We've got an order for one car this year from a university robotics group. They want a small autonomous racing car for an indoor contest, where the track is white with black edge lines, smooth and dry, with joints that stand up a little. The car has to follow the lines by itself at 3 m/s, turn within a 400 mm radius at the middle of the rear axle, and stop before a 200 mm high box that it first notices 1.5 m away. It needs to read the track both close up, no more than 150 mm ahead of the nose, and at least 800 mm ahead. The rules allow controllers from NXP only.

Keep it within 300 mm long, 220 mm wide and 360 mm high, and under 1.2 kg ready to run. It runs on 7.4 V, draws about 30 W when driven hard, and should last half an hour on a charge. Keep 3 mm free under it everywhere, even when it rides at its lowest. People will stand around the track, so it needs a stop button that works whatever the software is doing, and it must also stop by itself if the program hangs. It will hit the barriers: a head-on knock at 1.5 m/s should break nothing that can't be swapped at the trackside in a minute. The students will change settings, wheels and batteries between runs with small hand tools.

We build to order, one customer at a time. We have the usual small prototype shop with lathes, mills, a router, saws, a laser, a sheet brake and several kinds of printer. Outside suppliers do casting, moulding, springs, gears, heat treatment, plating, circuit boards and all the catalogue parts you could want.

## Design

**What the track asks of the car**

I take 1 kg as the working mass, so about 2.5 N on each wheel on average. On 54 mm tyres, 3 m/s is 3 / (π × 0.054) = 17.7 turns a second. Only one car is built, so I avoid tooling wherever a printed, turned or routed piece will do.

**1. See from a mast, with two line cameras.** A camera 60 mm above the floor would look 1 m ahead at 3.4° down, and 1° of pitch would move its aim to anywhere from 0.78 to 1.43 m. From 200 mm, at 10° down, the same pitch moves it only between 1.03 and 1.26 m. One line camera sees one strip, so a second sits at 292 mm and looks 50° down. It meets the floor 292 / tan 50° = 245 mm ahead of its pivot, which is 96 mm ahead of the nose. Both tilt from 10° to 50° on a friction bolt, between stops.

The mast is an 8 × 1 mm aluminium tube. I estimate 5.5 N m at its foot in a dead stop from 3.5 m/s, which is 5,500 / 34 mm³ = 160 MPa, against a yield of about 240 MPa. The foot has a keel forward and a wing to each side. Its four screws stand 43 mm apart lengthwise, so each rear insert sees about 5,500 / 43 / 2 = 64 N.

**2. One flat plate carries everything.** A closed tub would be stiffer, but it would bury the battery and wiring. I use 3 mm phenolic laminate, 6 mm off the floor, with countersunk screws from below. Pegs, dowels or shallow seats locate the pieces that stand on it.

**3. Drive each rear wheel with its own motor.** One motor would need a differential, and a single 370-size motor gives only 0.06 N m rated at the axle, or 2.2 N at the road. Two give 4.4 N, and software sets the speed difference in bends.
- The reduction is 72:12 = 6:1. At 3 m/s the motor turns at 6,370 rpm, against 10,000 free.
- Axle bearings and motor share one milled carrier, cut for both in a single set-up. The motor swings about one screw to set the mesh at 21 mm centres. The carrier is symmetrical and serves both sides.
- The bearings' centres are 13 mm apart and the wheel's middle is 44 mm from the inner one. The outer bearing therefore takes 44 / 13 = 3.4 times the wheel's load. Its static 430 N allow 127 N at the wheel.
- That load puts just under 400 MPa on the cross-drilled 5 mm axle, so the axle is hardened 42CrMo4, which yields at about 900 MPa.

**4. Spring the front wheels on their kingpins.** On a rigid plate, a track joint would lift one wheel clear. Full double wishbones would need more joints than 1.5 mm of travel deserves. Each knuckle instead slides and turns on a 3 mm kingpin, under a 1.75 N/mm spring.
- The wheel stands 21 mm outside the pin. An 18.5 mm bush locks only above a friction of 18.5 / (2 × 21) = 0.44, and greased acetal is near 0.1.
- The spring gives 0.7 N at full droop and 3.3 N at the stop. Most of the weight lies to the rear and the wheels themselves aren't sprung, so I expect about 1.5 N on each spring, which settles the car roughly a third of the way; scales will tell.

**5. Steer with a standard servo.** With full grip, turning both wheels at rest takes about 2 × 2.5 N × 21 mm = 105 N mm at the kingpins, or 91 N mm at the servo through its 20 mm horn and the 23 mm arms. The servo is rated at 300 N mm and stalls at 900. At 35° the horn moves the rods 11.5 mm, which turns the inner wheel about 32° and the outer one 25°. With their mean, the radius is 170 / tan 28.5° = 313 mm. A servo saver takes the knocks.

**6. Let a wooden pin break, not the nose.** The range sensor's housing is held by a 2 mm toothpick through both bracket lugs. It should shear at about 100 N. The housing then slides back 4 mm on rails that keep it in the bracket. This absorbs at most 100 N × 4 mm = 0.4 J, which is 1 kg at 0.9 m/s. The sensor looks 10° up, so that its 27° field only grazes the floor.

**7. Stop without software.** The stop button clears a latch, whose line runs from the panel through the camera board to the motor board. When it falls, or a wire in it breaks, both motors brake. The button also cuts the servo's supply. The knobs beside it stand 22.5 mm above the panel and would keep a flat hand off a low button, so its red cap rises to 30 mm, 7.5 mm above them. Its contact is closed at rest, so a broken joint there stops the car too. A watchdog brakes the motors 90 ms after the last pulse from the vehicle board, or 0.27 m at 3 m/s.

Five boards share the work, four of them on a low printed deck and the motor board on posts over the carriers, close to its motors. A Teensy 4.1 reads the cameras; LPC11C14 controllers on a CAN bus do the rest.

**8. Battery on edge behind the mast.** A two-cell 2,200 mAh pack holds 7.4 × 2.2 = 16.3 Wh. It lies across the car, offset to the right, seen from the front, against the panel's weight. Two straps release it.

**9. Wires that are hard to plug in wrongly.** On the boards, each family and number of ways serves one lead, apart from the motors' two screw terminals. These and the servo's strip are unkeyed, and the encoders' two taped joints are alike. The upper camera's ribbon bows behind the mast, with slack for the full tilt, and is tied below.

**How the pieces are made**
- Chassis plate: routed underside up, so the countersinks are cut in the same set-up, then turned over for the deck posts' four shallow seats.
- Arms, knuckles, rims, brackets, tray, mast foot, collars, stop cap and sensor housing: nylon powder (PA12), which needs no supports. Running and press bores are reamed or drilled to size afterwards.
- Deck, knobs, lens sleeve and sensor cover: PETG filament, each with a flat face on the bed.
- Mast: sawn from tube. Kingpins, hinge pins, axles, tie rods, bushes, bearing spacers, magnet cups, hexagon hubs and posts: turned. Gears and pinions: turned, then hobbed.
- Tyres: silicone. One two-part mould serves all four, and six keys in each bore stop the tyre from slipping or walking off.
- Bought: motors, servo, bearings, ball links, cameras, sensors, battery, connectors and fasteners.

**Order of assembly**
1. Melt in the inserts. Build each front corner and screw it to the plate, then add the nose bracket.
2. Mount the servo on its bracket, then add the tie rods.
3. Build each rear carrier complete and screw it down on its dowels.
4. Fit the battery tray, the deck and the two lower boards.
5. Fit the mast with its cameras, then the upper boards and the motor board.
6. Slide in the sensor housing and pin it. Fit wheels and battery, plug in the leads, aim and focus.

Wheels come off with one nut each.

**Check against the brief**
- Speed 3 m/s: met by calculation; about 3.5 m/s expected. At 6,370 rpm, 36% of at least 0.12 N m a wheel is left: 3.2 N in all, against under 1 N of rolling drag.
- Following the lines at 3 m/s: to be tested, once there is a program. A 400 mm bend would need 3² / 0.4 = 22.5 m/s², over twice full grip; the group has yet to say whether the car may slow there.
- Turning radius 400 mm: met, about 315 mm.
- Stopping in 1.5 m: to be tested. Braking at 0.063 N m a wheel gives 4.7 N, so 0.96 m, plus 0.3 m for a 0.1 s delay. At 1.2 kg the sum is 1.46 m. Shorted motors brake less as they slow, so the program must finish by driving them backwards.
- Near and far view: met, 96 mm and about 985 mm ahead of the nose.
- NXP controllers: met for every controller that we program, the Teensy's included. The servo and the range sensor come with electronics of their own; whether the rules allow these must be asked of the group before release.
- Size: met, 264 mm long, 320 mm high and 191 mm over the boards, or at most about 205 mm with the wires that loop past the right edge and the front wheels at full lock.
- Mass under 1.2 kg: to be weighed; I estimate about 1.0 kg.
- Half an hour at 30 W: 16.3 / 30 = 0.54 h on paper, with little reserve; to be tested. Half an hour takes 92% of the charge; if the pack cuts off sooner, it and its tray must grow.
- 3 mm underneath: met, 4.0 mm at the nose with the front springs pressed in.
- Stop button: to be tested. The circuit needs no software, and a flat hand from above meets the cap 30 − 22.5 = 7.5 mm before the knobs.
- Hung program: to be tested. The watchdog acts by itself only when the vehicle board hangs; that board has to notice when another one falls silent on the bus. The Teensy can hang while the rest of its board keeps talking, so the vehicle board also stops its pulses once the Teensy's count of camera readings has stood still for 50 ms. The motors then brake about 50 + 90 = 140 ms after the last reading, or 0.42 m at 3 m/s.
- Knock at 1.5 m/s: missed. The pin protects the nose up to 0.9 m/s at best, and there is no foam bumper for more. Before release, the plate must get a swappable one that leaves the range sensor's view open and is shown by test to take the whole 1.35 J of a 1.2 kg car ahead of the housing, within the 36 mm of length still free.
- Trackside work with hand tools: met for wheels and settings, with the knobs, hex keys and 5.5 and 7 mm spanners. The battery needs no tool, but four leads cross above it; lifting it out has to be tried, and any lead that catches rerouted.

Two weak spots remain. I estimate that the mast sways at about 29 Hz, while the wheels turn at 21 Hz at top speed and at 28 Hz running free, so the tyres must run true. And a drop of more than about 0.1 m may dent the outer rear bearings; they must be larger if the group expects worse.

design.py (build123d, millimetres) builds the pieces and their assembly, and ends with product, the parts list, where each made piece names the folder of its shop programs. Its other words: bodies: what moves as one, the first standing still; joins: how the copies of a body hold; joints: a tree, each at 0 in the pose drawn; stops: copies that meet at the end of a range; loops: pins that close a linkage; couples: gears, screws, belts and cables; followers: pushed along until they touch; rolls: how it runs on the floor; springs: their two ends; cables: drawn only; order: each copy with the way it comes from, and how far; show: about six seconds of the product at work; along: threaded on before the wire is fixed; yearly: how many are made in a year; spec: the ratings, loads, sizes and flows of such a product; drives: what moves each axis. Part 1 of 3:

FILE: design.py
"""An autonomous model racing car. x across, y from the front axle to the rear, z up; it drives toward -y."""
import math

from build123d import *


SIDES = (-1, 1)  # copy 1 is on the left (-x), copy 2 on the right
UP = (Align.CENTER, Align.CENTER, Align.MIN)
DOWN = (Align.CENTER, Align.CENTER, Align.MAX)
CUT = Mode.SUBTRACT

# Fasteners
M2_CLEAR, M25_CLEAR, M3_CLEAR = 2.4, 2.9, 3.4
M2_CLOSE, M3_CLOSE, M4_CLOSE = 2.2, 3.2, 4.2
CSK_D = 6.72  # ISO 10642 M3 head
INSERT_D, INSERT_L, INSERT_HOLE = 4, 5, 6.2
CLIP_T, GROOVE_W = 0.6, 0.65  # DIN 6799
LEAD_IN, PRINT_PLAY, DRILL_POINT = 0.3, 0.3, 0.3
PEG_D, PEG_L = 3.2, 2.5  # two pegs under each printed piece locate it in the chassis plate
DOWEL_D, DOWEL_L, DOWEL_DEPTH, DOWEL_SEAT, DOWEL_HOLE = 2, 6, 3.5, 2, 2.02  # ISO 2338 m6, tight in H7
SPIGOT_D, SPIGOT_L, SPIGOT_HOLE, SPIGOT_DEPTH = 4.9, 1, 5, 1.2  # on the posts
POST_SEAT_D, POST_SEAT_DEPTH, POST_EDGE = 8.2, 0.5, 0.2  # blind, in the chassis plate's top, so the countersink below stays whole

# Wheels
WHEELBASE, FRONT_TRACK, REAR_TRACK = 170, 150, 140
TYRE_D, TYRE_W, TYRE_BORE, TYRE_LIP_D, TYRE_EDGE, TYRE_SEAM_Z, TYRE_SEAM = 54, 33, 44, 41, 1.5, 3, 0.3
KEYS, KEY_D, KEY_W, KEY_Z, KEY_L = 6, 40, 6, 19, 8  # blocks in the tyre's bore that sit in windows of the rim
AXLE_Z = TYRE_D / 2
RIM_D, RIM_BORE, RIM_W = 45.6, 42, 30  # the tyre is stretched 3.6% over it; its bore is drawn as moulded
WEB_Z, WEB_T, WEB_HOLES, WEB_HOLE_D, WEB_HOLE_R = 14, 2.5, 6, 8, 15.5
WEB_TOP = WEB_Z + WEB_T
FRONT_HUB_D, FRONT_HUB_Z, REAR_HUB_D, REAR_HUB_Z = 13, 3, 19, 8.5
FRONT_RIM_X, REAR_RIM_X = (FRONT_TRACK - TYRE_W) / 2, (REAR_TRACK - TYRE_W) / 2
AXLE_D, BEARING_D, BEARING_W, RACE_D, FLANGE_D, FLANGE_T = 4, 8, 3, 5.6, 9.2, 0.6  # MF84ZZ, in front
SHAFT_D, CUP_BORE, STUB_SEAT, RIM_SEAT, END_PLAY = 3.99, 4.02, 3.95, 7.95, 0.1
SHOULDER_D = 5.5  # bears on a bearing's inner ring only
HUB_FLOAT = 0.2  # the outer front bearing's flange stands off the printed hub, whose scatter then can't load the balls
INNER_SEAT_X, OUTER_SEAT_X = FRONT_RIM_X + FRONT_HUB_Z, FRONT_RIM_X + WEB_TOP + HUB_FLOAT
TUBE_D, TUBE_BORE, TUBE_X = 7.5, 4.1, INNER_SEAT_X + BEARING_W - FLANGE_T  # the spacer between the inner rings
TUBE_L = OUTER_SEAT_X - BEARING_W + FLANGE_T - TUBE_X

# Chassis
CLEARANCE, PLATE_T = 6, 3
PLATE_TOP = CLEARANCE + PLATE_T
NOSE_Y, NOSE_X, WAIST_X, TAIL_X, TAIL_Y, PLATE_R = -39, 36.5, 62, 40, 208, 4
NOTCH_X, CRUSH = 16, 4  # free way behind the sensor housing, for when its pin shears
PLATE_OUTLINE = [(NOTCH_X, NOSE_Y + CRUSH), (NOTCH_X + CRUSH, NOSE_Y), (NOSE_X, NOSE_Y), (NOSE_X, 19), (WAIST_X, 44), (WAIST_X, 136), (TAIL_X, 148), (TAIL_X, TAIL_Y)]
BUMPER_HOLES = [(s * 30, -34) for s in SIDES]
VENT_Y, VENT_L, VENT_W, VENT_R = 192, 56, 16, 5  # air for the motors

# Front axle, right side
KINGPIN_X, KINGPIN_Y, KINGPIN_D, KINGPIN_BORE, KINGPIN_GROOVE, KINGPIN_END, EYE_D = 54, -6, 2.97, 3.03, 2.3, 1.4, 8
LOWER_EYE_Z, LOWER_EYE_TOP, KNUCKLE_Z, KNUCKLE_TOP, UPPER_EYE_Z, UPPER_EYE_TOP = 13, 18, 18.5, 31.5, 38, 42
KINGPIN_Z = LOWER_EYE_Z - GROOVE_W - KINGPIN_END
KINGPIN_L = UPPER_EYE_TOP + GROOVE_W + KINGPIN_END - KINGPIN_Z
BUMP = 1.5  # the knuckle's travel up its kingpin
BUSH_D, BUSH_SEAT, BUSH_FLANGE_D, BUSH_FLANGE_T = 5.05, 5, 7, 1
BUSH_L, BUSH_FLANGE_Z = UPPER_EYE_Z - BUMP - LOWER_EYE_TOP, KNUCKLE_TOP - LOWER_EYE_TOP
SPRING_D, SPRING_WIRE, SPRING_COILS, SPRING_FREE = 6.6, 0.6, 3, 5.9  # 1.75 N/mm: the car's weight takes a third of the travel
SPRING_Z = KNUCKLE_TOP + BUSH_FLANGE_T
SPRING_L = UPPER_EYE_Z - SPRING_Z
ARM_X0, ARM_X1, ARM_Y0, ARM_Y1, ARM_BASE_H, LEG_W = 22, 36, -25, 2, 7.5, 4.5
ARM_SCREWS, ARM_PEGS = [(29, -20), (29, -3)], [(25, -14), (32.5, -9)]
HINGE_X, HINGE_Y, HINGE_Z, HINGE_D, HINGE_L, TOWER_W, TOWER_L, BARREL_D = 28, -15.5, 33, 2, 30, 6, 18, 6
HINGE_BORE, WISHBONE_TIP_X, WISHBONE_W = 2.03, 44, 3.6
HINGE_GROOVE, HINGE_GROOVE_W, HINGE_CLIP_T, HINGE_END = 1.5, 0.5, 0.4, 1
HINGE_PIN_L = HINGE_L + PRINT_PLAY + 2 * (HINGE_GROOVE_W + HINGE_END)
KNUCKLE_BACK_X, STEER_ARM_Z, STEER_ARM_T, STEER_ARM_W = 49.5, 25, 4, 7
STEER_BALL_X, STEER_BALL_Y = 52, 17
STUB_GROOVE, STUB_END, STUB_THREAD, SHIM_D, SHIM_T = 3.2, 1.4, 7.5, 6, 1.5
STUB_CLIP_X = KNUCKLE_BACK_X - PRINT_PLAY - GROOVE_W  # the groove stays open behind a knuckle that prints long
STUB_X = STUB_CLIP_X - STUB_END
STUB_FIT_D, STUB_SHOULDER_L = 4.03, 1.5  # its inner end is pressed into the knuckle up to the shoulder
KNUCKLE_NOSE_X = INNER_SEAT_X - FLANGE_T - STUB_SHOULDER_L
STUB_FIT_L = KNUCKLE_NOSE_X - STUB_X
STUB_KNURL = (3, 8)  # from its inner end; it keeps the axle from turning with the locknut
SHIM_X = OUTER_SEAT_X + FLANGE_T
STUB_L = SHIM_X + STUB_THREAD - STUB_X

# Steering. In the servo's frame z is the output axis, y runs down the case, and z = 0 is the lugs' seat.
SERVO = Pos(0, -11, 48.5) * Rot(20 - 90, 0, 0)
SERVO_W, SERVO_L, SERVO_MID, SERVO_BACK, SERVO_FRONT, LUG_L, LUG_T = 20, 40.5, 10.2, -29.5, 7.5, 54, 2.5
SERVO_HOLES = [(s * 5, SERVO_MID + t * 24) for t in SIDES for s in SIDES]  # standard servo, 48 x 10
SPLINE_D, SPLINE_ROOT, SPLINE_TEETH, SPLINE_Z, SPLINE_TOP = 5.9, 5.4, 25, 9.5, 13
SAVER_D, SAVER_TOP, SAVER_FLOOR, SAVER_ARM_Z, SAVER_ARM_T, HORN_R, HORN_X = 16, 17.5, 15, 9.5, 4, 20, 4
BALL_D, BALL_L, LINK_EYE_D, LINK_EYE_T, LINK_L, LINK_D, LINK_THREAD, ROD_D, ROD_L, ROD_THREAD = 5, 6, 7, 2.4, 12, 4.2, 6.7, 2, 36, 9
BRACKET_W, BRACKET_T, BRACKET_HEAD, HOOD_T, HOOD_R, FOOT_Y0, FOOT_Y1, FOOT_H, RIB_T = 26, 8, -19, 11, 4, 4, 24, 7.5, 2.5
BRACKET_SCREWS, BRACKET_PEGS = [(s * 6.5, 17) for s in SIDES], [(s * 9, 8) for s in SIDES]
STEERING_RANGE = 35

# Rear drive. In its frame z runs outward from the centreline along the axle, and y to the rear.
MODULE, PINION_TEETH, GEAR_TEETH, SHIFT, BACKLASH = 0.5, 12, 72, 0.3, 0.05
CENTRES = MODULE * (PINION_TEETH + GEAR_TEETH) / 2
REAR_AXLE_D, REAR_BEARING_D, REAR_BEARING_W, REAR_RACE_D, REAR_FLANGE_D, REAR_FLANGE_T = 5, 13, 4, 7.6, 15, 1  # F695ZZ
JOURNAL_D, SEAT_D, REAR_SHOULDER_D = 4.99, 12.99, 7  # the shoulder and the gear's nose bear on the inner rings only
CARRIER_X, CARRIER_T, MOTOR_PLATE_T, CARRIER_Y0, CARRIER_Y1, CARRIER_END_R, CARRIER_R = 25, 15, 4, -17, 8, 13, 2
CARRIER_H = 2 * (AXLE_Z - PLATE_TOP)
CARRIER_HOLES, CARRIER_HOLE_Z, CARRIER_THREAD = (-12, 3), 8.5, 8
CARRIER_DOWELS, CARRIER_DOWEL_Z = (-13.5, 5.5), 3
CARRIER_OUT = CARRIER_X + CARRIER_T
MOTOR_D, MOTOR_L, MOTOR_SHAFT_D, MOTOR_SHAFT_L, MOTOR_PITCH, MOTOR_WINDOW, MESH_TRAVEL = 24.4, 30.8, 2, 12, 17, 7.8, 0.5  # 370 motor
MOTOR_X, MOTOR_TAB = CARRIER_OUT - MOTOR_PLATE_T, 6
PINION_W, PINION_BORE, KNURL_D = 5, 2, 2.05
GEAR_X = CARRIER_OUT + REAR_FLANGE_T + END_PLAY
GEAR_NOSE, GEAR_W, GEAR_HUB_D, GEAR_L, GEAR_PIN_Z, GEAR_BORE = 2.4, 4, 12, 12.5, 11, 5.02
HEX_AF, HEX_L, HEX_DEPTH, HEX_PIN_Z, PIN_D, PIN_L, PIN_SLOT = 12, 8, 4, 1.25, 1.5, 12, 1.6  # 12 mm wheel hexagon on a 5 mm axle
HEX_X = REAR_RIM_X + REAR_HUB_Z + HEX_DEPTH - HEX_L
CUP_D, CUP_L, MAGNET_D, MAGNET_T, MAGNET_SEAT, HALF_AXLE_SHOULDER_L = 9, 5.5, 6, 2.5, 6.1, 1
CUP_X = CARRIER_X - REAR_FLANGE_T - HALF_AXLE_SHOULDER_L - CUP_L
HALF_AXLE_X, HALF_AXLE_L, HALF_AXLE_STUD, HALF_AXLE_THREAD = CUP_X + MAGNET_T + END_PLAY, 57.5, 12.5, 10
HALF_AXLE_SHOULDER_Z = CUP_X + CUP_L - HALF_AXLE_X
HALF_AXLE_PINS = (GEAR_X + GEAR_PIN_Z - HALF_AXLE_X, HEX_X + HEX_PIN_Z - HALF_AXLE_X)
SPACER_D, SPACER_L, ENCODER_PITCH, ENCODER_THREAD = 5, 10, 21, 5.5

# Deck and boards
PCB_T, PCB_HOLE = 1.6, 3.2
POST_D, POST_L, DECK_T, BOSS_D, BOSS_H, DECK_R = 8, 4, 3, 8, 4, 3
DECK_Z = PLATE_TOP + POST_L
DECK_OUTLINE = [(-89, 45), (-34, 45), (-34, 49), (24, 49), (24, 45), (95, 45), (95, 101), (24, 101), (24, 97), (-30, 97), (-38, 104), (-38, 126), (-89, 126)]
DECK_WINDOWS = [(-66, 106, 26, 24), (-74, 72, 16, 28), (-4, 73, 44, 32), (78, 74, 20, 26)]
DECK_WALL = (-2, 51, 50, 4, 13)  # x, y, length, thickness, height
POSTS = [(s * 51, y) for y in (60, 88) for s in SIDES]
POST_BOSS_H = SPIGOT_L + INSERT_L - DECK_T
LOWER_Z = DECK_Z + DECK_T + BOSS_H
PANEL_STANDOFF, CAMERA_STANDOFF, MOTOR_SPACER_L = 25, 18, 4
PANEL_Z, CAMERA_Z = LOWER_Z + PCB_T + PANEL_STANDOFF, LOWER_Z + PCB_T + CAMERA_STANDOFF
MOTOR_BOARD_Z = PLATE_TOP + CARRIER_H + MOTOR_SPACER_L
PANEL_HOLES = [(-85, 51), (-43, 51), (-82, 122), (-43, 122)]
STACK_HOLES = [(x, y) for x in (29, 73) for y in (54, 93)]
OVERHANG_HOLES = [(-32, 54), (-32, 92)]
CORNER_HOLES = [(91, 49), (91, 97)]
MOTOR_BOARD_HOLES = [(s * (CARRIER_X + CARRIER_HOLE_Z), WHEELBASE + y) for s in SIDES for y in CARRIER_HOLES]
# Each board: the height of its underside, its outline and its screw holes
BOARDS = {
    "power": (LOWER_Z, [(-95, 46), (-39, 46), (-39, 126), (-95, 126)], PANEL_HOLES),
    "vehicle": (LOWER_Z, [(25, 44.5), (96, 44.5), (96, 102), (25, 102)], STACK_HOLES + CORNER_HOLES),
    "camera": (CAMERA_Z, [(-37, 50), (77, 50), (77, 97), (-37, 97)], STACK_HOLES + OVERHANG_HOLES),
    "panel": (PANEL_Z, [(-94, 41.5), (-91.5, 39), (-41.5, 39), (-39, 41.5), (-39, 129), (-87, 129), (-94, 112)], PANEL_HOLES),
    "motor": (MOTOR_BOARD_Z, [(-42, 134), (42, 134), (42, 188), (-42, 188)], MOTOR_BOARD_HOLES),
}
# Sockets and modules: board, x, y, turn
SOCKETS = {
    "battery": ("motor", 10, 156, 0), "feed out": ("motor", 6, 139, 0), "range": ("motor", -9, 138, 0),
    "bus to panel": ("motor", 19.5, 138, 0), "bus to camera": ("motor", 32, 138, 0), "enable in": ("motor", 38, 147, 90),
    "left motor": ("motor", -25, 182, 180), "right motor": ("motor", 25, 182, 180),
    "encoders": ("motor", 0, 184, 0),
    "feed in": ("power", -44, 108, 90), "rails out": ("power", -47, 74, 90),
    "vehicle link": ("vehicle", 90, 68, 90), "stack below": ("vehicle", 51, 53, 0),
    "rails in": ("camera", 62, 60.5, 0), "vehicle supply": ("camera", 72.5, 64, 90), "servo": ("camera", 47, 59, 0),
    "upper camera": ("camera", 47, 66.5, 0), "lower camera": ("camera", -17, 62, 0), "panel supply": ("camera", -30, 62, 0),
    "camera bus": ("camera", 45, 93, 0), "teensy": ("camera", 45, 80, 0),
    "panel in": ("panel", -44, 109, 90), "panel bus": ("panel", -44, 94, 90),
    "front display": ("panel", -62, 69, -90), "rear display": ("panel", -62, 98, -90),
    "front knob": ("panel", -85, 62, 0), "rear knob": ("panel", -85, 103, 0), "stop": ("panel", -64, 47, 0),
}
PITCH, ZH_PITCH, PH_PITCH, XH_PITCH, VH_PITCH = 2.54, 1.5, 2, 2.5, 3.96
# The large pin holes of some of them: their places in the socket's frame, and their diameter
PIN_HOLES = {"battery": ([(s * 3.6, 0) for s in SIDES], 4.5), "feed out": ([(s * 2.5, 0) for s in SIDES], 1.8),
             **dict.fromkeys(("front knob", "rear knob"), ([(0, s * 5.6) for s in SIDES], 2.8)),
             **dict.fromkeys(("rails out", "rails in"), ([(k * VH_PITCH, 0.55) for k in (-1, 0, 1)], 1.7))}
ZH_H, PH_H, XH_H, VH_H, PIN_PLUG_H, XT60_H, XT30_H, TERMINAL_H, FFC_H = 5.6, 8, 9.8, 16.5, 16.5, 16, 13, 9, 9  # with the plug in
TEENSY_L, TEENSY_W, TEENSY_ROWS, TEENSY_PINS, TEENSY_Z, STACK_PINS = 61, 17.8, 15.24, 24, 8.5, 14
DISPLAY_W, DISPLAY_Z, DISPLAY_PINS_Y = 27, 3, 12
DIAL_H, DIAL_SHAFT_D, DIAL_FLAT, DIAL_TOP, DIAL_FLAT_L = 6.5, 6, 4.5, 20, 8  # EC11 encoder
KNOB_D, KNOB_H, KNOB_Z, KNOB_FLUTES = 15, 14, 8.5, 18
STOP_BODY_H, STOP_BUSHING_D, STOP_BUSHING_TOP, STOP_PLUNGER_D, STOP_PLUNGER_TOP, STOP_TRAVEL = 9, 6.35, 18, 3, 26, 3
STOP_CAP_D, STOP_CAP_Z, STOP_CAP_TOP, STOP_CAP_BORE = 20, STOP_BODY_H + STOP_TRAVEL, 30, 2.95  # higher than the knobs, for a flat hand
GRUB_Z, GRUB_L = 7.5, 5
GRUB = Pos(DIAL_FLAT - DIAL_SHAFT_D / 2 + GRUB_L, 0, GRUB_Z) * Rot(0, 90, 0)
TAPED_JOINTS = [Pos(-45, 195, 59) * Rot(0, 15, 0), Pos(32, 195, 67) * Rot(0, -25, 0)]

# Battery
BATTERY_X, BATTERY_Y, BATTERY_L, BATTERY_W, BATTERY_H, BATTERY_R = 24, 122, 106, 18, 34, 2
STRAP_XS, STRAP_W, STRAP_T, SLOT_L, SLOT_W = (-14, 44), 10, 1, 14, 3
STRAP_SLOTS = [(x, BATTERY_Y + s * (BATTERY_W + SLOT_W) / 2) for x in STRAP_XS for s in SIDES]
TRAY_T, TRAY_END_T, TRAY_END_H, TRAY_CHEEK_T, TRAY_CHEEK_H, TRAY_PLAY, TRAY_CHEEK_XS = 1.5, 3, 20, 2, 7.5, 0.5, (-21, 52)
TRAY_SCREWS, TRAY_PEGS = [(-25, 136.5), (56, 107.5)], [(-25, 118), (56, 126)]
PAD_L, PAD_W, PAD_T, PAD_R = 102, 16, 1, 2
BATTERY_Z = PLATE_TOP + TRAY_T + PAD_T

# Mast and cameras. In a camera's frame z is the line of sight from the pivot.
MAST_Y, MAST_D, MAST_WALL, MAST_Z, MAST_TOP = 104, 8, 1, PLATE_TOP, 320
MAST_BORE, SOCKET_BORE, SLIT, SOCKET_SLIT_L = 8.25, 8.03, 1.5, 9
TIE_X, TIE_Y, TIE_W, TIE_T, RIBBON_T = 8.5, 102, 2.5, 1, 1.3
MAST_FOOT_L, MAST_FOOT_W, SOCKET_D, SOCKET_H, FOOT_PINCH_X, FOOT_PINCH_Z, PINCH_W = 36, 12, 13, 24, 9.5, 20, 7.5
# The foot's keel and wings, from the mast's axis; the keel bridges the deck's rear rail and stands in its window
KEEL_W, KEEL_Y, KEEL_CREST_Y, TOE_W, TOE_L, TOE_H, BRIDGE_Y, BRIDGE_H = 10, -46, -18, 32, 10, 11, -15.5, 7.5
WING_L, WING_Y, WING_T, WING_H = 66, 2.25, 7.5, 15
FOOT_SCREWS = [(s * x, y) for x, y in (((WING_L - WING_T) / 2, WING_Y), ((TOE_W - TOE_L) / 2, KEEL_Y + TOE_L / 2)) for s in SIDES]
FOOT_PEGS = [(s * 20, WING_Y) for s in SIDES]
MAST_SCREWS, MAST_PEGS = [[(x, MAST_Y + y) for x, y in places] for places in (FOOT_SCREWS, FOOT_PEGS)]
COLLAR_D, COLLAR_Z0, COLLAR_Z1, PINCH_Y, PIVOT_Y, TONGUE_T, FORK_W, FORK_R = 12, -7, 5, 8.5, -11, 4, 9, 4
UPPER_Z, UPPER_TILT, LOWER_CAMERA_Z, LOWER_TILT, TILT_RANGE, STOP_START = 292, 50, 200, 10, (10, 50), 2.5
BAR_Z, BAR_T, BAR_W, UPPER_BAR_L, LOWER_BAR_L, BAR_HOLE_X, LOWER_BOSS_H = 5.5, 2.5, 9, 33, 23, 13.5, 3
CAMERA_W, CAMERA_H, CAMERA_PITCH, HOLDER_W, HOLDER_TOP = 22, 20, 18, 15, 9  # M12 holder, screws 18 apart
LENS_D, LENS_Z, LENS_HEAD_Z, LENS_TOP, LENS_HEAD_D, LOCK_RING_D, LOCK_RING_T = 12, 3.2, 22.4, 25, 13.5, 14, 2  # M12 x 0.5
UPPER_FOCUS, LOWER_FOCUS = 0.1, 0.03  # beyond infinity, for a 6 mm lens and the floor 0.35 and 1.1 m away
SLEEVE_D, SLEEVE_BORE, SLEEVE_L, SLEEVE_SLIT = 14.2, 11.3, 10.6, 4.5  # the bore is drawn as printed and springs open on the barrel

# Nose
NOSE_W, NOSE_BACK, NOSE_H, NOSE_LUG_L, NOSE_BRIDGE = 48, -27, 6.5, 8, 3.5
NOSE_SCREWS, NOSE_PEGS = [(s * 20, -31.5) for s in SIDES], [(s * 13.5, -30) for s in SIDES]
HOUSING_W, HOUSING_L, HOUSING_TOP, LIP_L, LIP_H, COVER_T, EAR_X, EAR_Y, EAR_D = 30, 12, 23, 4.5, 9, 2, 18, -43, 7
TAB_X, TAB_L, PEAK_W, PEAK_TIP_W, PEAK_L = 9, 2.5, 10, 7, 4
RAIL_Z, RAIL_W, RAIL_T = 12, 3, 2
EAR_H = HOUSING_TOP - PLATE_TOP - NOSE_H
RECESS_X, RECESS_Z, RECESS_W, RECESS_H, RECESS_DEPTH = 10, 20.5, 7, 3, 0.6
SHEAR_PIN_X, SHEAR_PIN_Y, SHEAR_PIN_Z, SHEAR_PIN_D, SHEAR_PIN_L = -35, -43, 9.5, 2, 76
SHEAR_PIN_BORE = 1.95
GRIP_X, GRIP_W, GRIP_H, WIRE_D = -6, 5.4, 0.8, 1.1  # the cover squeezes the sensor's four wires by 0.3 in this notch, which leaves them room to spread
SENSOR_Y, SENSOR_Z, SENSOR_L, SENSOR_H = -46.7, 17.3, 25, 10.7
SENSOR_TILT = 10  # up: its 27 degree field then only grazes the floor, and still holds a 200 mm obstacle at 2 m
SENSOR = Pos(0, SENSOR_Y, SENSOR_Z) * Rot(90 - SENSOR_TILT, 0, 0)

ARM_HOLES = [(s * x, y) for s in SIDES for x, y in ARM_SCREWS]
PLATE_SCREWS = ARM_HOLES + BRACKET_SCREWS + NOSE_SCREWS + MAST_SCREWS + TRAY_SCREWS + POSTS + MOTOR_BOARD_HOLES
PLATE_PEGS = [(s * x, y) for s in SIDES for x, y in ARM_PEGS] + BRACKET_PEGS + NOSE_PEGS + MAST_PEGS + TRAY_PEGS
PLATE_DOWELS = [(s * (CARRIER_X + CARRIER_DOWEL_Z), WHEELBASE + y) for s in SIDES for y in CARRIER_DOWELS]


# ---------------------------------------------------------------- shapes that several pieces share

def both_sides(half):
    """A symmetric outline from its right half."""
    return half + [(-x, y) for x, y in reversed(half)]


def gear_outline(teeth, shift):
    """Involute teeth of 20 degrees; the first lies on +x."""
    pressure, pitch_r = math.radians(20), MODULE * teeth / 2
    base, tip, root = pitch_r * math.cos(pressure), pitch_r + MODULE * (1 + shift), pitch_r - MODULE * (1.25 - shift)
    involute = lambda r: math.tan(a := math.acos(min(base / r, 1))) - a
    thickness = MODULE * (math.pi / 2 + 2 * shift * math.tan(pressure)) - BACKLASH
    half = lambda r: thickness / (2 * pitch_r) + involute(pitch_r) - involute(r)
    polar = lambda r, a: (r * math.cos(a), r * math.sin(a))
    start, step = max(base, root), 2 * math.pi / teeth
    with BuildSketch() as outline:
        with BuildLine():
            for k in range(teeth):
                for way in SIDES:
                    ThreePointArc(*[polar(r, k * step + way * half(r)) for r in (start, (start + tip) / 2, tip)])
                    if start > root:
                        Line(*[polar(r, k * step + way * half(start)) for r in (root, start)])
                Line(*[polar(tip, k * step + way * half(tip)) for way in SIDES])
                Line(polar(root, k * step + half(start)), polar(root, (k + 1) * step - half(start)))
        make_face()
    return outline.sketch


def spline_outline(play=0.0):
    """The 25-tooth servo spline."""
    with BuildSketch() as outline:
        Polygon(*[Vector(((SPLINE_ROOT if k % 2 else SPLINE_D) + play) / 2, 0).rotate(Axis.Z, k * 180 / SPLINE_TEETH) for k in range(2 * SPLINE_TEETH)], align=None)
    return outline.sketch


def d_outline(play=0.0):
    """A 6 mm shaft with its flat."""
    with BuildSketch() as outline:
        Circle((DIAL_SHAFT_D + play) / 2)
        with Locations((DIAL_FLAT - DIAL_SHAFT_D / 2 + play / 2, 0)):
            Rectangle(DIAL_SHAFT_D, DIAL_SHAFT_D, align=(Align.MIN, Align.CENTER), mode=CUT)
    return outline.sketch


def ring(outside, bore, length):
    with BuildPart() as part:
        Cylinder(outside / 2, length, align=UP)
        Hole(bore / 2)
    return part.part


def end_edges(part, diameter):
    """The circles of that diameter at both ends of a round piece."""
    circles = part.edges().filter_by(GeomType.CIRCLE).filter_by(lambda e: abs(2 * e.radius - diameter) < 0.005).group_by(Axis.Z)
    return circles[0] + circles[-1]


def lead_in(bore):
    """Chamfers the mouth of a bore that goes down from the current locations."""
    Cone(bore / 2, bore / 2 + LEAD_IN, LEAD_IN, align=DOWN, mode=CUT)


def peg():
    """Hangs from z = 0."""
    with BuildPart() as part:
        Cylinder(PEG_D / 2, PEG_L, align=DOWN)
        chamfer(part.edges().group_by(Axis.Z)[0], 2 * LEAD_IN)
    return part.part


def post(length):
    """A spacer with a spigot below."""
    with BuildPart() as part:
        Cylinder(POST_D / 2, length, align=UP)
        chamfer(part.edges().group_by(Axis.Z)[-1], POST_EDGE)
        Cylinder(SPIGOT_D / 2, SPIGOT_L, align=DOWN)
        chamfer(part.edges().group_by(Axis.Z)[0], LEAD_IN)
        Hole(M3_CLOSE / 2)
    return part.part


def grooved_pin(d, length, groove_d, groove_w, end):
    """A pin with an E-clip's groove at each end."""
    with BuildPart() as part:
        Cylinder(d / 2, length, align=UP)
        chamfer(part.edges().filter_by(GeomType.CIRCLE), LEAD_IN)
        with Locations((0, 0, end), (0, 0, length - end - groove_w)):
            add(ring(d + 1, groove_d, groove_w), mode=CUT)
    return part.part


def mirrored(right):
    with BuildPart() as left:
        add(right)
        mirror(about=Plane.YZ, mode=Mode.REPLACE)
    return left.part


# ---------------------------------------------------------------- chassis

def make_chassis_plate():
    with BuildPart() as plate:
        with BuildSketch() as outline:
            Polygon(*both_sides(PLATE_OUTLINE), align=None)
            fillet(outline.vertices(), PLATE_R)
            with Locations((0, VENT_Y)):
                RectangleRounded(VENT_L, VENT_W, VENT_R, mode=CUT)
            with Locations(*STRAP_SLOTS):
                SlotOverall(SLOT_L, SLOT_W, mode=CUT)
        extrude(amount=PLATE_T)
        with Locations(*BUMPER_HOLES, *PLATE_PEGS):
            Hole(M3_CLEAR / 2)
        with Locations(*PLATE_DOWELS):
            Hole(DOWEL_HOLE / 2)
        with Locations(*[(x, y, PLATE_T) for x, y in POSTS]):
            Hole(POST_SEAT_D / 2, POST_SEAT_DEPTH)
        with Locations(*[Pos(x, y) * Rot(180, 0, 0) for x, y in PLATE_SCREWS]):
            CounterSinkHole(M3_CLEAR / 2, CSK_D / 2, counter_sink_angle=90)
    return plate.part


# ---------------------------------------------------------------- wheels

def make_tyre():
    with BuildPart() as tyre:
        with BuildSketch(Plane.XZ) as section:
            Polygon((TYRE_BORE / 2, 0), (TYRE_D / 2 - TYRE_SEAM, 0), (TYRE_D / 2 - TYRE_SEAM, TYRE_SEAM_Z), (TYRE_D / 2, TYRE_SEAM_Z), (TYRE_D / 2, TYRE_W),
                    (TYRE_LIP_D / 2, TYRE_W), (TYRE_LIP_D / 2, RIM_W), (TYRE_BORE / 2, RIM_W), align=None)
            fillet(section.vertices().group_by(Axis.X)[-1].sort_by(Axis.Y)[-1], TYRE_EDGE)
        revolve(axis=Axis.Z)
        # The keys carry drive and side load, and stay in their windows when the tyre grows at speed
        with BuildSketch(Plane.XY.offset(KEY_Z)):
            with PolarLocations(RIM_BORE / 2, KEYS):
                Rectangle(RIM_D - KEY_D, KEY_W)
            Circle(KEY_D / 2, mode=CUT)
        extrude(amount=KEY_L)
    return tyre.part


def rim_shell(hub_d, hub_z):
    with BuildPart() as rim:
        Cylinder(RIM_D / 2, RIM_W, align=UP)
        chamfer(rim.edges().group_by(Axis.Z)[-1], 2 * LEAD_IN)
        Hole(RIM_BORE / 2)
        with BuildSketch(Plane.XY.offset(KEY_Z)):
            with PolarLocations(RIM_BORE / 2, KEYS):
                Rectangle(RIM_D - KEY_D, KEY_W)
        extrude(amount=KEY_L, mode=CUT)
        with BuildSketch(Plane.XY.offset(WEB_Z)):
            Circle(RIM_BORE / 2)
            with PolarLocations(WEB_HOLE_R, WEB_HOLES):
                Circle(WEB_HOLE_D / 2, mode=CUT)
        extrude(amount=WEB_T)
        with Locations((0, 0, hub_z)):
            Cylinder(hub_d / 2, WEB_TOP - hub_z, align=UP)
    return rim.part


def make_front_rim():
    with BuildPart() as rim:
        add(rim_shell(FRONT_HUB_D, FRONT_HUB_Z))
        Hole(RIM_SEAT / 2)
        chamfer(end_edges(rim, RIM_SEAT), LEAD_IN)
    return rim.part


def make_bearing_spacer():
    # The wheel nut clamps both inner rings and this against the stub axle's shoulder; its belly keeps it centred in the hub
    with BuildPart() as spacer:
        Cylinder(TUBE_D / 2, TUBE_L, align=UP)
        chamfer(spacer.edges().filter_by(GeomType.CIRCLE), (TUBE_D - SHOULDER_D) / 2)
        Hole(TUBE_BORE / 2)
        chamfer(end_edges(spacer, TUBE_BORE), LEAD_IN)
    return spacer.part


def make_rear_rim():
    with BuildPart() as rim:
        add(rim_shell(REAR_HUB_D, REAR_HUB_Z))
        with BuildSketch(Plane.XY.offset(REAR_HUB_Z)):
            RegularPolygon((HEX_AF + PRINT_PLAY) / 2, 6, major_radius=False)
        extrude(amount=HEX_DEPTH, mode=CUT)
        Hole(M4_CLOSE / 2)
        chamfer(rim.faces().filter_by(Plane.XY).sort_by(Axis.Z)[1].inner_wires().edges(), 2 * LEAD_IN)
    return rim.part


# ---------------------------------------------------------------- front axle (in the car's x, y and z)

def make_right_lower_arm():
    kingpin, base_top = (KINGPIN_X, KINGPIN_Y), PLATE_TOP + ARM_BASE_H
    with BuildPart() as arm:
        # Two legs that rise to the kingpin's eye
        with BuildSketch(Plane.XY.offset(PLATE_TOP)):
            for y in (ARM_Y0 + LEG_W / 2 + 0.5, KINGPIN_Y + 1):
                SlotArc(Edge.make_line((ARM_X1 - LEG_W, y), kingpin), LEG_W)
        extrude(amount=LOWER_EYE_TOP - PLATE_TOP)
        with BuildSketch(Plane.XZ):
            Polygon((ARM_X0, PLATE_TOP), (ARM_X1, PLATE_TOP), (KINGPIN_X - EYE_D / 2, LOWER_EYE_Z + 0.5), (KINGPIN_X + EYE_D, LOWER_EYE_Z + 0.5),
                    (KINGPIN_X + EYE_D, LOWER_EYE_TOP - 0.5), (KINGPIN_X - EYE_D / 2, LOWER_EYE_TOP - 0.5), (ARM_X1, base_top - 1), (ARM_X0, base_top - 1), align=None)
        extrude(amount=-ARM_Y0, both=True, mode=Mode.INTERSECT)
        with Locations((*kingpin, LOWER_EYE_Z)):
            Cylinder(EYE_D / 2, LOWER_EYE_TOP - LOWER_EYE_Z, align=UP)
        # Base
        with BuildSketch(Plane.XY.offset(PLATE_TOP)):
            with Locations(((ARM_X0 + ARM_X1) / 2, (ARM_Y0 + ARM_Y1) / 2)):
                RectangleRounded(ARM_X1 - ARM_X0, ARM_Y1 - ARM_Y0, 2)
        extrude(amount=ARM_BASE_H)
        # Tower for the upper wishbone's hinge pin
        with BuildSketch(Plane.XZ.offset(-HINGE_Y)):
            with Locations((HINGE_X, HINGE_Z)):
                Circle(TOWER_W / 2)
                Rectangle(TOWER_W, HINGE_Z - base_top + 1, align=(Align.CENTER, Align.MAX))
                Circle(HINGE_BORE / 2, mode=CUT)
        extrude(amount=TOWER_L / 2, both=True)
        with Locations(Pos(HINGE_X, HINGE_Y - TOWER_L / 2, HINGE_Z) * Rot(90, 0, 0)):
            lead_in(HINGE_BORE)
        with Locations((*kingpin, LOWER_EYE_TOP)):
            Hole(KINGPIN_BORE / 2)
            lead_in(KINGPIN_BORE)
        with Locations(*[(x, y, PLATE_TOP) for x, y in ARM_SCREWS]):
            Cylinder(INSERT_D / 2, INSERT_HOLE, align=UP, mode=CUT)
        with Locations(*[(x, y, PLATE_TOP) for x, y in ARM_PEGS]):
            add(peg())
    return arm.part


def make_left_lower_arm():
    return mirrored(make_right_lower_arm())


def make_right_upper_arm():
    barrel_l = (HINGE_L - TOWER_L) / 2 - 0.2
    barrels = [HINGE_Y + s * (HINGE_L - barrel_l) / 2 for s in SIDES]
    knee, tip, kingpin = (HINGE_X + TOWER_W, barrels[0]), (WISHBONE_TIP_X, KINGPIN_Y), (KINGPIN_X, KINGPIN_Y)
    with BuildPart() as arm:
        with BuildSketch(Plane.XY.offset(HINGE_Z - WISHBONE_W)):
            for a, b in (((HINGE_X, barrels[0]), knee), (knee, tip), ((HINGE_X, barrels[1]), tip), (tip, kingpin)):
                SlotArc(Edge.make_line(a, b), WISHBONE_W)
        extrude(amount=UPPER_EYE_TOP - HINGE_Z + WISHBONE_W)
        with BuildSketch(Plane.XZ):
            low, high, half = HINGE_Z, (UPPER_EYE_Z + UPPER_EYE_TOP) / 2, WISHBONE_W / 2
            Polygon((HINGE_X, low - half), (KINGPIN_X - EYE_D, high - half), (KINGPIN_X, high - half), (KINGPIN_X, high + half), (KINGPIN_X - EYE_D, high + half), (HINGE_X, low + half), align=None)
        extrude(amount=HINGE_L + WISHBONE_W, both=True, mode=Mode.INTERSECT)
        with Locations((*kingpin, UPPER_EYE_Z)):
            Cylinder(EYE_D / 2, UPPER_EYE_TOP - UPPER_EYE_Z, align=UP)
        with Locations((*kingpin, UPPER_EYE_TOP)):
            Hole(KINGPIN_BORE / 2)
            lead_in(KINGPIN_BORE)
        with Locations(*[Pos(HINGE_X, y, HINGE_Z) * Rot(90, 0, 0) for y in barrels]):
            Cylinder(BARREL_D / 2, barrel_l)
            Cylinder(HINGE_BORE / 2, barrel_l, mode=CUT)
            with Locations(Pos(0, 0, barrel_l / 2), FLIP * Pos(0, 0, barrel_l / 2)):
                lead_in(HINGE_BORE)
    return arm.part


def make_left_upper_arm():
    return mirrored(make_right_upper_arm())


def make_right_knuckle():
    with BuildPart() as knuckle:
        with Locations((KINGPIN_X, KINGPIN_Y, KNUCKLE_Z)):
            Cylinder(EYE_D / 2, KNUCKLE_TOP - KNUCKLE_Z, align=UP)
        # The axle's boss trails the kingpin; its nose takes the axle's shoulder
        with BuildSketch(Plane.YZ.offset(KNUCKLE_BACK_X)):
            with Locations((0, AXLE_Z)):
                Circle(EYE_D / 2 + 0.5)
                Rectangle(-KINGPIN_Y, EYE_D - 1, align=(Align.MAX, Align.CENTER))
        extrude(amount=FRONT_RIM_X - 1 - KNUCKLE_BACK_X)
        with Locations(Plane.YZ.offset(FRONT_RIM_X - 1) * Pos(0, AXLE_Z)):
            Cone(EYE_D / 2 + 0.5, EYE_D / 2 - 0.5, KNUCKLE_NOSE_X - FRONT_RIM_X + 1, align=UP)
        # Steering arm, swept in for Ackermann steering
        with BuildSketch(Plane.XY.offset(STEER_ARM_Z)):
            SlotArc(Edge.make_line((KINGPIN_X, 2), (STEER_BALL_X, STEER_BALL_Y)), STEER_ARM_W)
            with Locations((STEER_BALL_X, STEER_BALL_Y)):
                Circle(M2_CLOSE / 2, mode=CUT)
        extrude(amount=STEER_ARM_T)
        with Locations((KINGPIN_X, KINGPIN_Y, KNUCKLE_TOP)):
            Hole(BUSH_SEAT / 2)
            lead_in(BUSH_SEAT)
        with Locations(Plane.YZ.offset(KNUCKLE_NOSE_X) * Pos(0, AXLE_Z)):
            Cylinder(STUB_SEAT / 2, KNUCKLE_NOSE_X - KNUCKLE_BACK_X, align=DOWN, mode=CUT)
            lead_in(STUB_SEAT)
    return knuckle.part


def make_left_knuckle():
    return mirrored(make_right_knuckle())


def make_kingpin_bush():
    # Greased acetal (friction 0.1), reamed again once it is pressed in; the wheel's offset would lock it only above 0.4.
    # Its flange seats the spring, and its two ends are the stops of the travel
    with BuildPart() as bush:
        Cylinder(BUSH_D / 2, BUSH_L, align=UP)
        chamfer(bush.edges().filter_by(GeomType.CIRCLE), LEAD_IN)
        with Locations((0, 0, BUSH_FLANGE_Z)):
            Cylinder(BUSH_FLANGE_D / 2, BUSH_FLANGE_T, align=UP)
        with Locations((0, 0, BUSH_L)):
            Hole(KINGPIN_BORE / 2)
            lead_in(KINGPIN_BORE)
    return bush.part


def make_kingpin():
    return grooved_pin(KINGPIN_D, KINGPIN_L, KINGPIN_GROOVE, GROOVE_W, KINGPIN_END)


def make_hinge_pin():
    return grooved_pin(HINGE_D, HINGE_PIN_L, HINGE_GROOVE, HINGE_GROOVE_W, HINGE_END)


def make_kingpin_spring():
    return ring(SPRING_D, SPRING_D - 2 * SPRING_WIRE, SPRING_L)


def make_stub_axle():
    with BuildPart() as axle:
        Cylinder(SHAFT_D / 2, STUB_L, align=UP)  # M4 on the outer end
        Cylinder(STUB_FIT_D / 2, STUB_FIT_L, align=UP)
        ends = axle.edges().filter_by(GeomType.CIRCLE).group_by(Axis.Z)
        chamfer(ends[0] + ends[-1], LEAD_IN)
        with Locations((0, 0, STUB_FIT_L)):
            Cylinder(SHOULDER_D / 2, STUB_SHOULDER_L, align=UP)
        with Locations((0, 0, STUB_END)):
            add(ring(AXLE_D + 1, STUB_GROOVE, GROOVE_W), mode=CUT)
    return axle.part


# ---------------------------------------------------------------- steering

def make_servo_bracket():
    seat = Plane(SERVO)
    window_y0 = SERVO_MID - SERVO_L / 2 - 0.3
    with BuildPart() as bracket:
        # Frame round the servo's case, with a hood over the saver
        with BuildSketch(seat):
            with Locations((0, BRACKET_HEAD)):
                RectangleRounded(BRACKET_W, LUG_L + 12, HOOD_R, align=(Align.CENTER, Align.MIN))
        extrude(amount=BRACKET_T)
        with BuildSketch(seat):
            with Locations((0, BRACKET_HEAD)):
                RectangleRounded(BRACKET_W, window_y0 - BRACKET_HEAD, HOOD_R, align=(Align.CENTER, Align.MIN))
        extrude(amount=HOOD_T)
        split(bisect_by=Plane.XY.offset(PLATE_TOP))
        # Foot and its two ribs
        with Locations((0, FOOT_Y0, PLATE_TOP)):
            Box(BRACKET_W, FOOT_Y1 - FOOT_Y0, FOOT_H, align=(Align.CENTER, Align.MIN, Align.MIN))
        rib_top = (SERVO * Pos(0, HORN_R + 2, BRACKET_T - 1)).position
        with BuildSketch(*[Plane.YZ.offset(s * (BRACKET_W - RIB_T) / 2) for s in SIDES]):
            Polygon((FOOT_Y0, PLATE_TOP + FOOT_H), (FOOT_Y1, PLATE_TOP + FOOT_H), (rib_top.Y, rib_top.Z), align=None)
        extrude(amount=RIB_T / 2, both=True)
        with BuildSketch(seat):
            with Locations((0, SERVO_MID)):
                Rectangle(SERVO_W + 0.6, SERVO_L + 0.6)
        extrude(amount=BRACKET_T, mode=CUT)
        with Locations(*[SERVO * Pos(x, y) for x, y in SERVO_HOLES]):
            Cylinder(2.3 / 2, BRACKET_T, align=UP, mode=CUT)
        with Locations(*[(x, y, PLATE_TOP) for x, y in BRACKET_SCREWS]):
            Cylinder(INSERT_D / 2, INSERT_HOLE, align=UP, mode=CUT)
        with Locations(*[(x, y, PLATE_TOP) for x, y in BRACKET_PEGS]):
            add(peg())
    return bracket.part


def make_servo_case():
    with BuildPart() as case:
        with BuildSketch(Plane.XY.offset(SERVO_BACK)):
            with Locations((0, SERVO_MID)):
                RectangleRounded(SERVO_W, SERVO_L, 1.2)
        extrude(amount=SERVO_FRONT - SERVO_BACK)
        chamfer(case.edges().group_by(Axis.Z)[0], 0.6)
        # Seams of the three case sections
        with BuildSketch(Plane.XY.offset(SERVO_BACK + 5), Plane.XY.offset(-LUG_T - 5)):
            with Locations((0, SERVO_MID)):
                Rectangle(SERVO_W + 1, SERVO_L + 1)
                RectangleRounded(SERVO_W - 0.6, SERVO_L - 0.6, 1, mode=CUT)
        extrude(amount=0.4, mode=CUT)
        with BuildSketch():
            with Locations((0, SERVO_MID)):
                RectangleRounded(SERVO_W - 1, LUG_L, 1.5)
            with Locations(*SERVO_HOLES):
                Circle(M3_CLEAR / 2, mode=CUT)
        extrude(amount=-LUG_T)
        with Locations((0, 0, SERVO_FRONT)):
            Cylinder(6.5, SPLINE_Z - 0.5 - SERVO_FRONT, align=UP)
        Cylinder(3.05, SPLINE_Z, align=UP, mode=CUT)
        # Grommet of the lead, and the four case screws' recesses
        with Locations((0, SERVO_MID - SERVO_L / 2, SERVO_BACK + 3)):
            Box(6, 4, 3.5)
        with Locations((0, SERVO_MID, SERVO_BACK)):
            with GridLocations(SERVO_W - 5.5, SERVO_L - 5.5, 2, 2):
                Cylinder(1.7, 0.8, align=UP, mode=CUT)
    return case.part


def make_servo_output():
    with BuildPart() as output:
        Cylinder(3, SPLINE_Z, align=UP)
        extrude(spline_outline(), amount=SPLINE_TOP)
        with Locations((0, 0, SPLINE_TOP)):
            Hole(3 / 2, 6)
    return output.part


def make_servo_saver():
    with BuildPart() as saver:
        with Locations((0, 0, SPLINE_Z)):
            Cylinder(SAVER_D / 2, SAVER_TOP - SPLINE_Z, align=UP)
        with BuildSketch(Plane.XY.offset(SAVER_ARM_Z)) as arm:
            Polygon(*both_sides([(HORN_X, 0), (HORN_X + 4, HORN_R + 3.5)]), align=None)
            fillet(arm.vertices().group_by(Axis.Y)[-1], 3)
            with Locations(*[(s * HORN_X, HORN_R) for s in SIDES]):
                Circle(2 / 2, mode=CUT)
        extrude(amount=SAVER_ARM_T)
        extrude(spline_outline(0.04), amount=SPLINE_TOP, mode=CUT)
        with Locations((0, 0, SAVER_TOP)):
            CounterBoreHole(M3_CLOSE / 2, 3.2, SAVER_TOP - SAVER_FLOOR)
    return saver.part


def make_tie_rod():
    with BuildPart() as rod:
        Cylinder(ROD_D / 2, ROD_L, align=UP)
        chamfer(rod.edges().filter_by(GeomType.CIRCLE), 0.2)
    return rod.part


def make_link_eye():
    with BuildPart() as eye:
        Cylinder(LINK_EYE_D / 2, LINK_EYE_T)
        with Locations(Plane.YZ.offset(LINK_EYE_D / 2 - 0.8)):
            Cone(LINK_EYE_T / 2 - 0.1, LINK_D / 2, 2, align=UP)
        with Locations(Plane.YZ.offset(LINK_L)):
            Cylinder(LINK_D / 2, LINK_L - LINK_EYE_D / 2 - 1.2, align=DOWN)
            Hole(ROD_D / 2, LINK_THREAD)
        Sphere(BALL_D / 2 + 0.03, mode=CUT)
    return eye.part


def make_link_ball():
    with BuildPart() as ball:
        Sphere(BALL_D / 2)
        Cylinder(1.6, BALL_L)
        Hole(2.1 / 2)
    return ball.part


# ---------------------------------------------------------------- rear drive

def carrier_outline():
    with BuildSketch() as outline:
        Polygon(*both_sides([(CARRIER_H / 2, CARRIER_Y0), (CARRIER_H / 2, CARRIER_Y1), (CARRIER_END_R - 1, CENTRES + CARRIER_END_R)]), align=None)
        fillet(outline.vertices().group_by(Axis.Y)[0], CARRIER_R)
        fillet(outline.vertices().group_by(Axis.Y)[-1], CARRIER_END_R - 3)
    return outline.sketch


def make_axle_carrier():
    # Symmetric about the plane of axle and motor, so one piece serves both sides
    with BuildPart() as carrier:
        extrude(carrier_outline(), amount=CARRIER_T)
        with Locations((0, CARRIER_Y1)):
            Box(CARRIER_H, 2 * CENTRES, CARRIER_T - MOTOR_PLATE_T, align=(Align.CENTER, Align.MIN, Align.MIN), mode=CUT)
        with BuildSketch():
            # The motor slides out to the rear with its pinion on
            SlotArc(Edge.make_line((0, CENTRES), (0, CENTRES + CARRIER_END_R)), MOTOR_WINDOW)
            # It swings about one screw to set the mesh; the other lies in a slot
            with Locations((-MOTOR_PITCH / 2, CENTRES)):
                Circle(M3_CLOSE / 2)
            with Locations((MOTOR_PITCH / 2, CENTRES)):
                SlotCenterToCenter(2 * MESH_TRAVEL, M3_CLEAR, rotation=90)
        extrude(amount=CARRIER_T, mode=CUT)
        Hole(SEAT_D / 2)
        chamfer(end_edges(carrier, SEAT_D), LEAD_IN)
        with Locations(*[(s * ENCODER_PITCH / 2, 0) for s in SIDES]):
            Cylinder(2 / 2, ENCODER_THREAD, align=UP, mode=CUT)
        with Locations(*[Pos(s * CARRIER_H / 2, y, CARRIER_HOLE_Z) * Rot(0, s * 90, 0) for s in SIDES for y in CARRIER_HOLES]):
            Hole(3 / 2, CARRIER_THREAD)
            Hole(SPIGOT_HOLE / 2, SPIGOT_DEPTH)
            with Locations((0, 0, -SPIGOT_DEPTH)):
                Cone(0, SPIGOT_HOLE / 2, DRILL_POINT * SPIGOT_HOLE, align=DOWN, mode=CUT)
        with Locations(*[Pos(s * CARRIER_H / 2, y, CARRIER_DOWEL_Z) * Rot(0, s * 90, 0) for s in SIDES for y in CARRIER_DOWELS]):
            Hole(DOWEL_SEAT / 2, DOWEL_DEPTH)
    return carrier.part

def make_half_axle():
    # It goes in from the centreline up to its shoulder, which takes the wheel's outward pull
    with BuildPart() as axle:
        Cylinder(SHAFT_D / 2, HALF_AXLE_L, align=UP)  # M4 on the outer end
        chamfer(axle.edges().filter_by(GeomType.CIRCLE), LEAD_IN)
        with Locations((0, 0, HALF_AXLE_SHOULDER_Z)):
            Cylinder(JOURNAL_D / 2, HALF_AXLE_L - HALF_AXLE_STUD - HALF_AXLE_SHOULDER_Z, align=UP)
            chamfer(end_edges(axle, JOURNAL_D).sort_by(Axis.Z)[-1], LEAD_IN)
            Cylinder(REAR_SHOULDER_D / 2, HALF_AXLE_SHOULDER_L, align=UP)
        with Locations(*[Pos(0, -JOURNAL_D / 2, z) * Rot(90, 0, 0) for z in HALF_AXLE_PINS]):
            CounterSinkHole(PIN_D / 2, PIN_D / 2 + LEAD_IN, counter_sink_angle=90)
    return axle.part


def make_magnet_cup():
    # Bonded against the axle's shoulder, which sets the encoder's gap; it carries only the magnet
    with BuildPart() as cup:
        Cylinder(CUP_D / 2, CUP_L, align=UP)
        Cylinder(MAGNET_SEAT / 2, MAGNET_T, align=UP, mode=CUT)
        with Locations((0, 0, CUP_L)):
            Hole(CUP_BORE / 2)
            lead_in(CUP_BORE)
    return cup.part


def make_spur_gear():
    with BuildPart() as gear:
        with BuildSketch(Plane.XY.offset(GEAR_NOSE)):
            add(gear_outline(GEAR_TEETH, -SHIFT))
        extrude(amount=GEAR_W)
        Cone(REAR_SHOULDER_D / 2, REAR_SHOULDER_D / 2 + GEAR_NOSE, GEAR_NOSE, align=UP)
        with Locations((0, 0, GEAR_NOSE)):
            Cylinder(GEAR_HUB_D / 2, GEAR_L - GEAR_NOSE, align=UP)
        Hole(GEAR_BORE / 2)
        chamfer(end_edges(gear, GEAR_BORE), LEAD_IN)
        # The open slot shows the axle's cross hole; the pin on its floor sets the end play
        with Locations((0, 0, GEAR_PIN_Z - PIN_D / 2)):
            Box(PIN_SLOT, 2 * GEAR_HUB_D, GEAR_L, align=UP, mode=CUT)
    return gear.part


def make_pinion():
    with BuildPart() as pinion:
        extrude(gear_outline(PINION_TEETH, SHIFT), amount=PINION_W)
        Hole(PINION_BORE / 2)
        chamfer(end_edges(pinion, PINION_BORE), LEAD_IN)
    return pinion.part


def make_hexagon_hub():
    with BuildPart() as hub:
        with BuildSketch():
            RegularPolygon(HEX_AF / 2, 6, major_radius=False)
            Circle(GEAR_BORE / 2, mode=CUT)
        extrude(amount=HEX_L)
        chamfer(end_edges(hub, GEAR_BORE), LEAD_IN)
        # It slides over its pin, and the wheel nut holds it there
        Box(PIN_SLOT, 2 * HEX_AF, HEX_PIN_Z + PIN_D / 2, align=UP, mode=CUT)
    return hub.part


def make_motor_can():
    with BuildPart() as can:
        Cylinder(MOTOR_D / 2, MOTOR_L, align=DOWN)
        fillet(can.edges().filter_by(GeomType.CIRCLE), 0.8)
        with Locations((0, 0, -MOTOR_L - 1.5)):
            Cylinder(3.2, MOTOR_L + 3, align=UP)
        with Locations(*[(-MOTOR_TAB, s * MOTOR_TAB, -MOTOR_L) for s in SIDES]):
            Box(2, 0.5, 3, align=DOWN)
        with Locations((0, 0, -4)):
            Cylinder(8.2, MOTOR_L - 8, align=DOWN, mode=CUT)
        Hole(MOTOR_SHAFT_D / 2 + 0.02)
        with Locations(*[(s * MOTOR_PITCH / 2, 0) for s in SIDES]):
            Hole(3 / 2, 3)
    return can.part


def make_motor_rotor():
    with BuildPart() as rotor:
        with Locations((0, 0, -MOTOR_L - 1)):
            Cylinder(MOTOR_SHAFT_D / 2, MOTOR_L + 1 + MOTOR_SHAFT_L, align=UP)
        with Locations((0, 0, MOTOR_SHAFT_L)):
            Cylinder(KNURL_D / 2, PINION_W, align=DOWN)  # knurl under the pinion
        with Locations((0, 0, -4.1)):
            Cylinder(2.5, MOTOR_L - 8.2, align=DOWN)
        with Locations((0, 0, -6)):
            Cylinder(7.9, 15, align=DOWN)
    return rotor.part


def make_encoder():
    with BuildPart() as encoder:
        with BuildSketch():
            RectangleRounded(ENCODER_PITCH + 6, 13, 1.5)
            with Locations(*[(s * ENCODER_PITCH / 2, 0) for s in SIDES]):
                Circle(M2_CLOSE / 2, mode=CUT)
        extrude(amount=-PCB_T)
        Box(4, 5, 1.5, align=UP)
        with Locations((0, 4, -PCB_T)):
            Box(8, 4, 3, align=DOWN)
    return encoder.part


# ---------------------------------------------------------------- deck, boards and battery

def deck_bosses():
    """x, y and height above the deck of each boss that carries a board."""
    return [(x, y, BOSS_H) for x, y in PANEL_HOLES + STACK_HOLES + CORNER_HOLES] + [(x, y, BOSS_H + PCB_T) for x, y in OVERHANG_HOLES]


def make_deck():
    with BuildPart() as deck:
        with BuildSketch() as outline:
            Polygon(*DECK_OUTLINE, align=None)
            fillet(outline.vertices(), DECK_R / 2)
            for x, y, w, h in DECK_WINDOWS:
                with Locations((x, y)):
                    RectangleRounded(w, h, DECK_R, mode=CUT)
        extrude(amount=DECK_T)
        x, y, length, thickness, height = DECK_WALL
        with Locations((x, y, 0)):
            Box(length, thickness, height, align=UP)
        for x, y, height in deck_bosses() + [(x, y, POST_BOSS_H) for x, y in POSTS]:
            with Locations((x, y)):
                Cylinder(BOSS_D / 2 - 0.1, DECK_T + height, align=UP)
                Hole(INSERT_D / 2)
        # Seats of the posts' spigots, coned to print without support
        seat = (SPIGOT_D + PRINT_PLAY) / 2
        with Locations(*POSTS):
            Cylinder(seat, SPIGOT_L, align=UP, mode=CUT)
            with Locations((0, 0, SPIGOT_L)):
                Cone(seat, INSERT_D / 2, seat - INSERT_D / 2, align=UP, mode=CUT)
    return deck.part


def make_deck_post():
    # It stands in the plate's seat with its spigot up, in the deck
    return post(POST_L + POST_SEAT_DEPTH)


def make_motor_board_post():
    return post(MOTOR_SPACER_L)


def bare_board(name):
    _, corners, holes = BOARDS[name]
    with BuildPart() as board:
        with BuildSketch():
            Polygon(*corners, align=None)
            with Locations(*holes):
                Circle(PCB_HOLE / 2, mode=CUT)
            for part, (pins, d) in PIN_HOLES.items():
                on, x, y, turn = SOCKETS[part]
                if on == name:
                    with Locations(*[Pos(x, y) * Rot(0, 0, turn) * Pos(*place) for place in pins]):
                        Circle(d / 2, mode=CUT)
        extrude(amount=PCB_T)
    return board.part


def make_power_board():
    return bare_board("power")


def make_vehicle_board():
    return bare_board("vehicle")


def make_camera_board():
    return bare_board("camera")


def make_panel_board():
    return bare_board("panel")


def make_motor_board():
    return bare_board("motor")


def jst_socket(ways, pitch, depth, height):
    """A keyed upright socket with its plug in."""
    length = (ways + 1) * pitch - 0.1
    with BuildPart() as socket:
        Box(length, depth, 0.75 * height, align=UP)
        Box(length - 1.2, depth - 1.2, height, align=UP)
        with Locations((0, -depth / 2, 0.25 * height)):
            Box(pitch, 1, height / 2, align=UP, mode=CUT)
        with Locations((0, 0, height)):
            with GridLocations(pitch, 1, ways, 1):
                Box(0.7 * pitch, 1.8, 1, align=DOWN, mode=CUT)
    return socket.part


def pin_strip(ways, height):
    """A strip of 2.54 mm contacts, with the seam between its two mated halves."""
    with BuildPart() as strip:
        Box(ways * PITCH, PITCH, height, align=UP)
        with Locations(*[(0, s * PITCH / 2, PITCH) for s in SIDES]):
            Box(ways * PITCH, 0.5, 0.4, mode=CUT)
    return strip.part


def latched_socket(length, depth, height):
    """An upright socket with its plug in; the latch on one side keys it."""
    with BuildPart() as socket:
        Box(length, depth, 0.6 * height, align=UP)
        Box(length - 1.6, depth - 1.6, height, align=UP)
        with BuildSketch(Plane.YZ):
            Polygon((0, 0.3 * height), (0, 0.9 * height), (-depth / 2 - 1.5, 0.9 * height), (-depth / 2 - 0.5, 0.3 * height), align=None)
        extrude(amount=length / 5, both=True)
    return socket.part


def xt_socket(length, depth, height):
    """An XT plug pair; two cut corners key it."""
    with BuildPart() as socket:
        with BuildSketch() as outline:
            Rectangle(length, depth)
            chamfer(outline.vertices().group_by(Axis.X)[0], depth / 3)
        extrude(amount=height)
        with Locations(*[(s * 0.23 * length, 0, height) for s in SIDES]):
            Hole(depth / 4, 1)
    return socket.part


def make_motor_terminal():
    with BuildPart() as terminal:
        with BuildSketch(Plane.YZ):
            Polygon((-3.8, 0), (3.8, 0), (3.8, TERMINAL_H - 2), (2.4, TERMINAL_H), (-2.4, TERMINAL_H), (-3.8, TERMINAL_H - 3), align=None)
        extrude(amount=5, both=True)
        with Locations(*[(s * 2.5, 0, TERMINAL_H) for s in SIDES]):
            Hole(1.5, 1.5)
        with Locations(*[(s * 2.5, -3.8, 3.2) for s in SIDES]):
            Box(2.6, 4, 2.6, mode=CUT)
    return terminal.part


def make_flat_cable_socket():
    with BuildPart() as socket:
        Box(12, 7, FFC_H - 2, align=UP)
        Box(13, 4, FFC_H, align=UP)
        with Locations((0, 0, FFC_H)):
            Box(7, 1.2, 1, align=DOWN, mode=CUT)
    return socket.part


def make_teensy():
    with BuildPart() as module:
        with GridLocations(1, TEENSY_ROWS, 1, 2):
            Box(TEENSY_PINS * PITCH - 0.2, PITCH - 0.2, TEENSY_Z, align=UP)
        with Locations((0, 0, TEENSY_Z)):
            Box(TEENSY_L, TEENSY_W, PCB_T, align=UP)
        # Card slot, processor, button and USB socket
        for x, length, width, height in ((-24, 12, 12, 1.4), (2, 12, 12, 1.2), (-11, 3, 4, 2), (28, 5.5, 7.5, 2.6)):
            with Locations((x, 0, TEENSY_Z + PCB_T)):
                Box(length, width, height, align=UP)
    return module.part
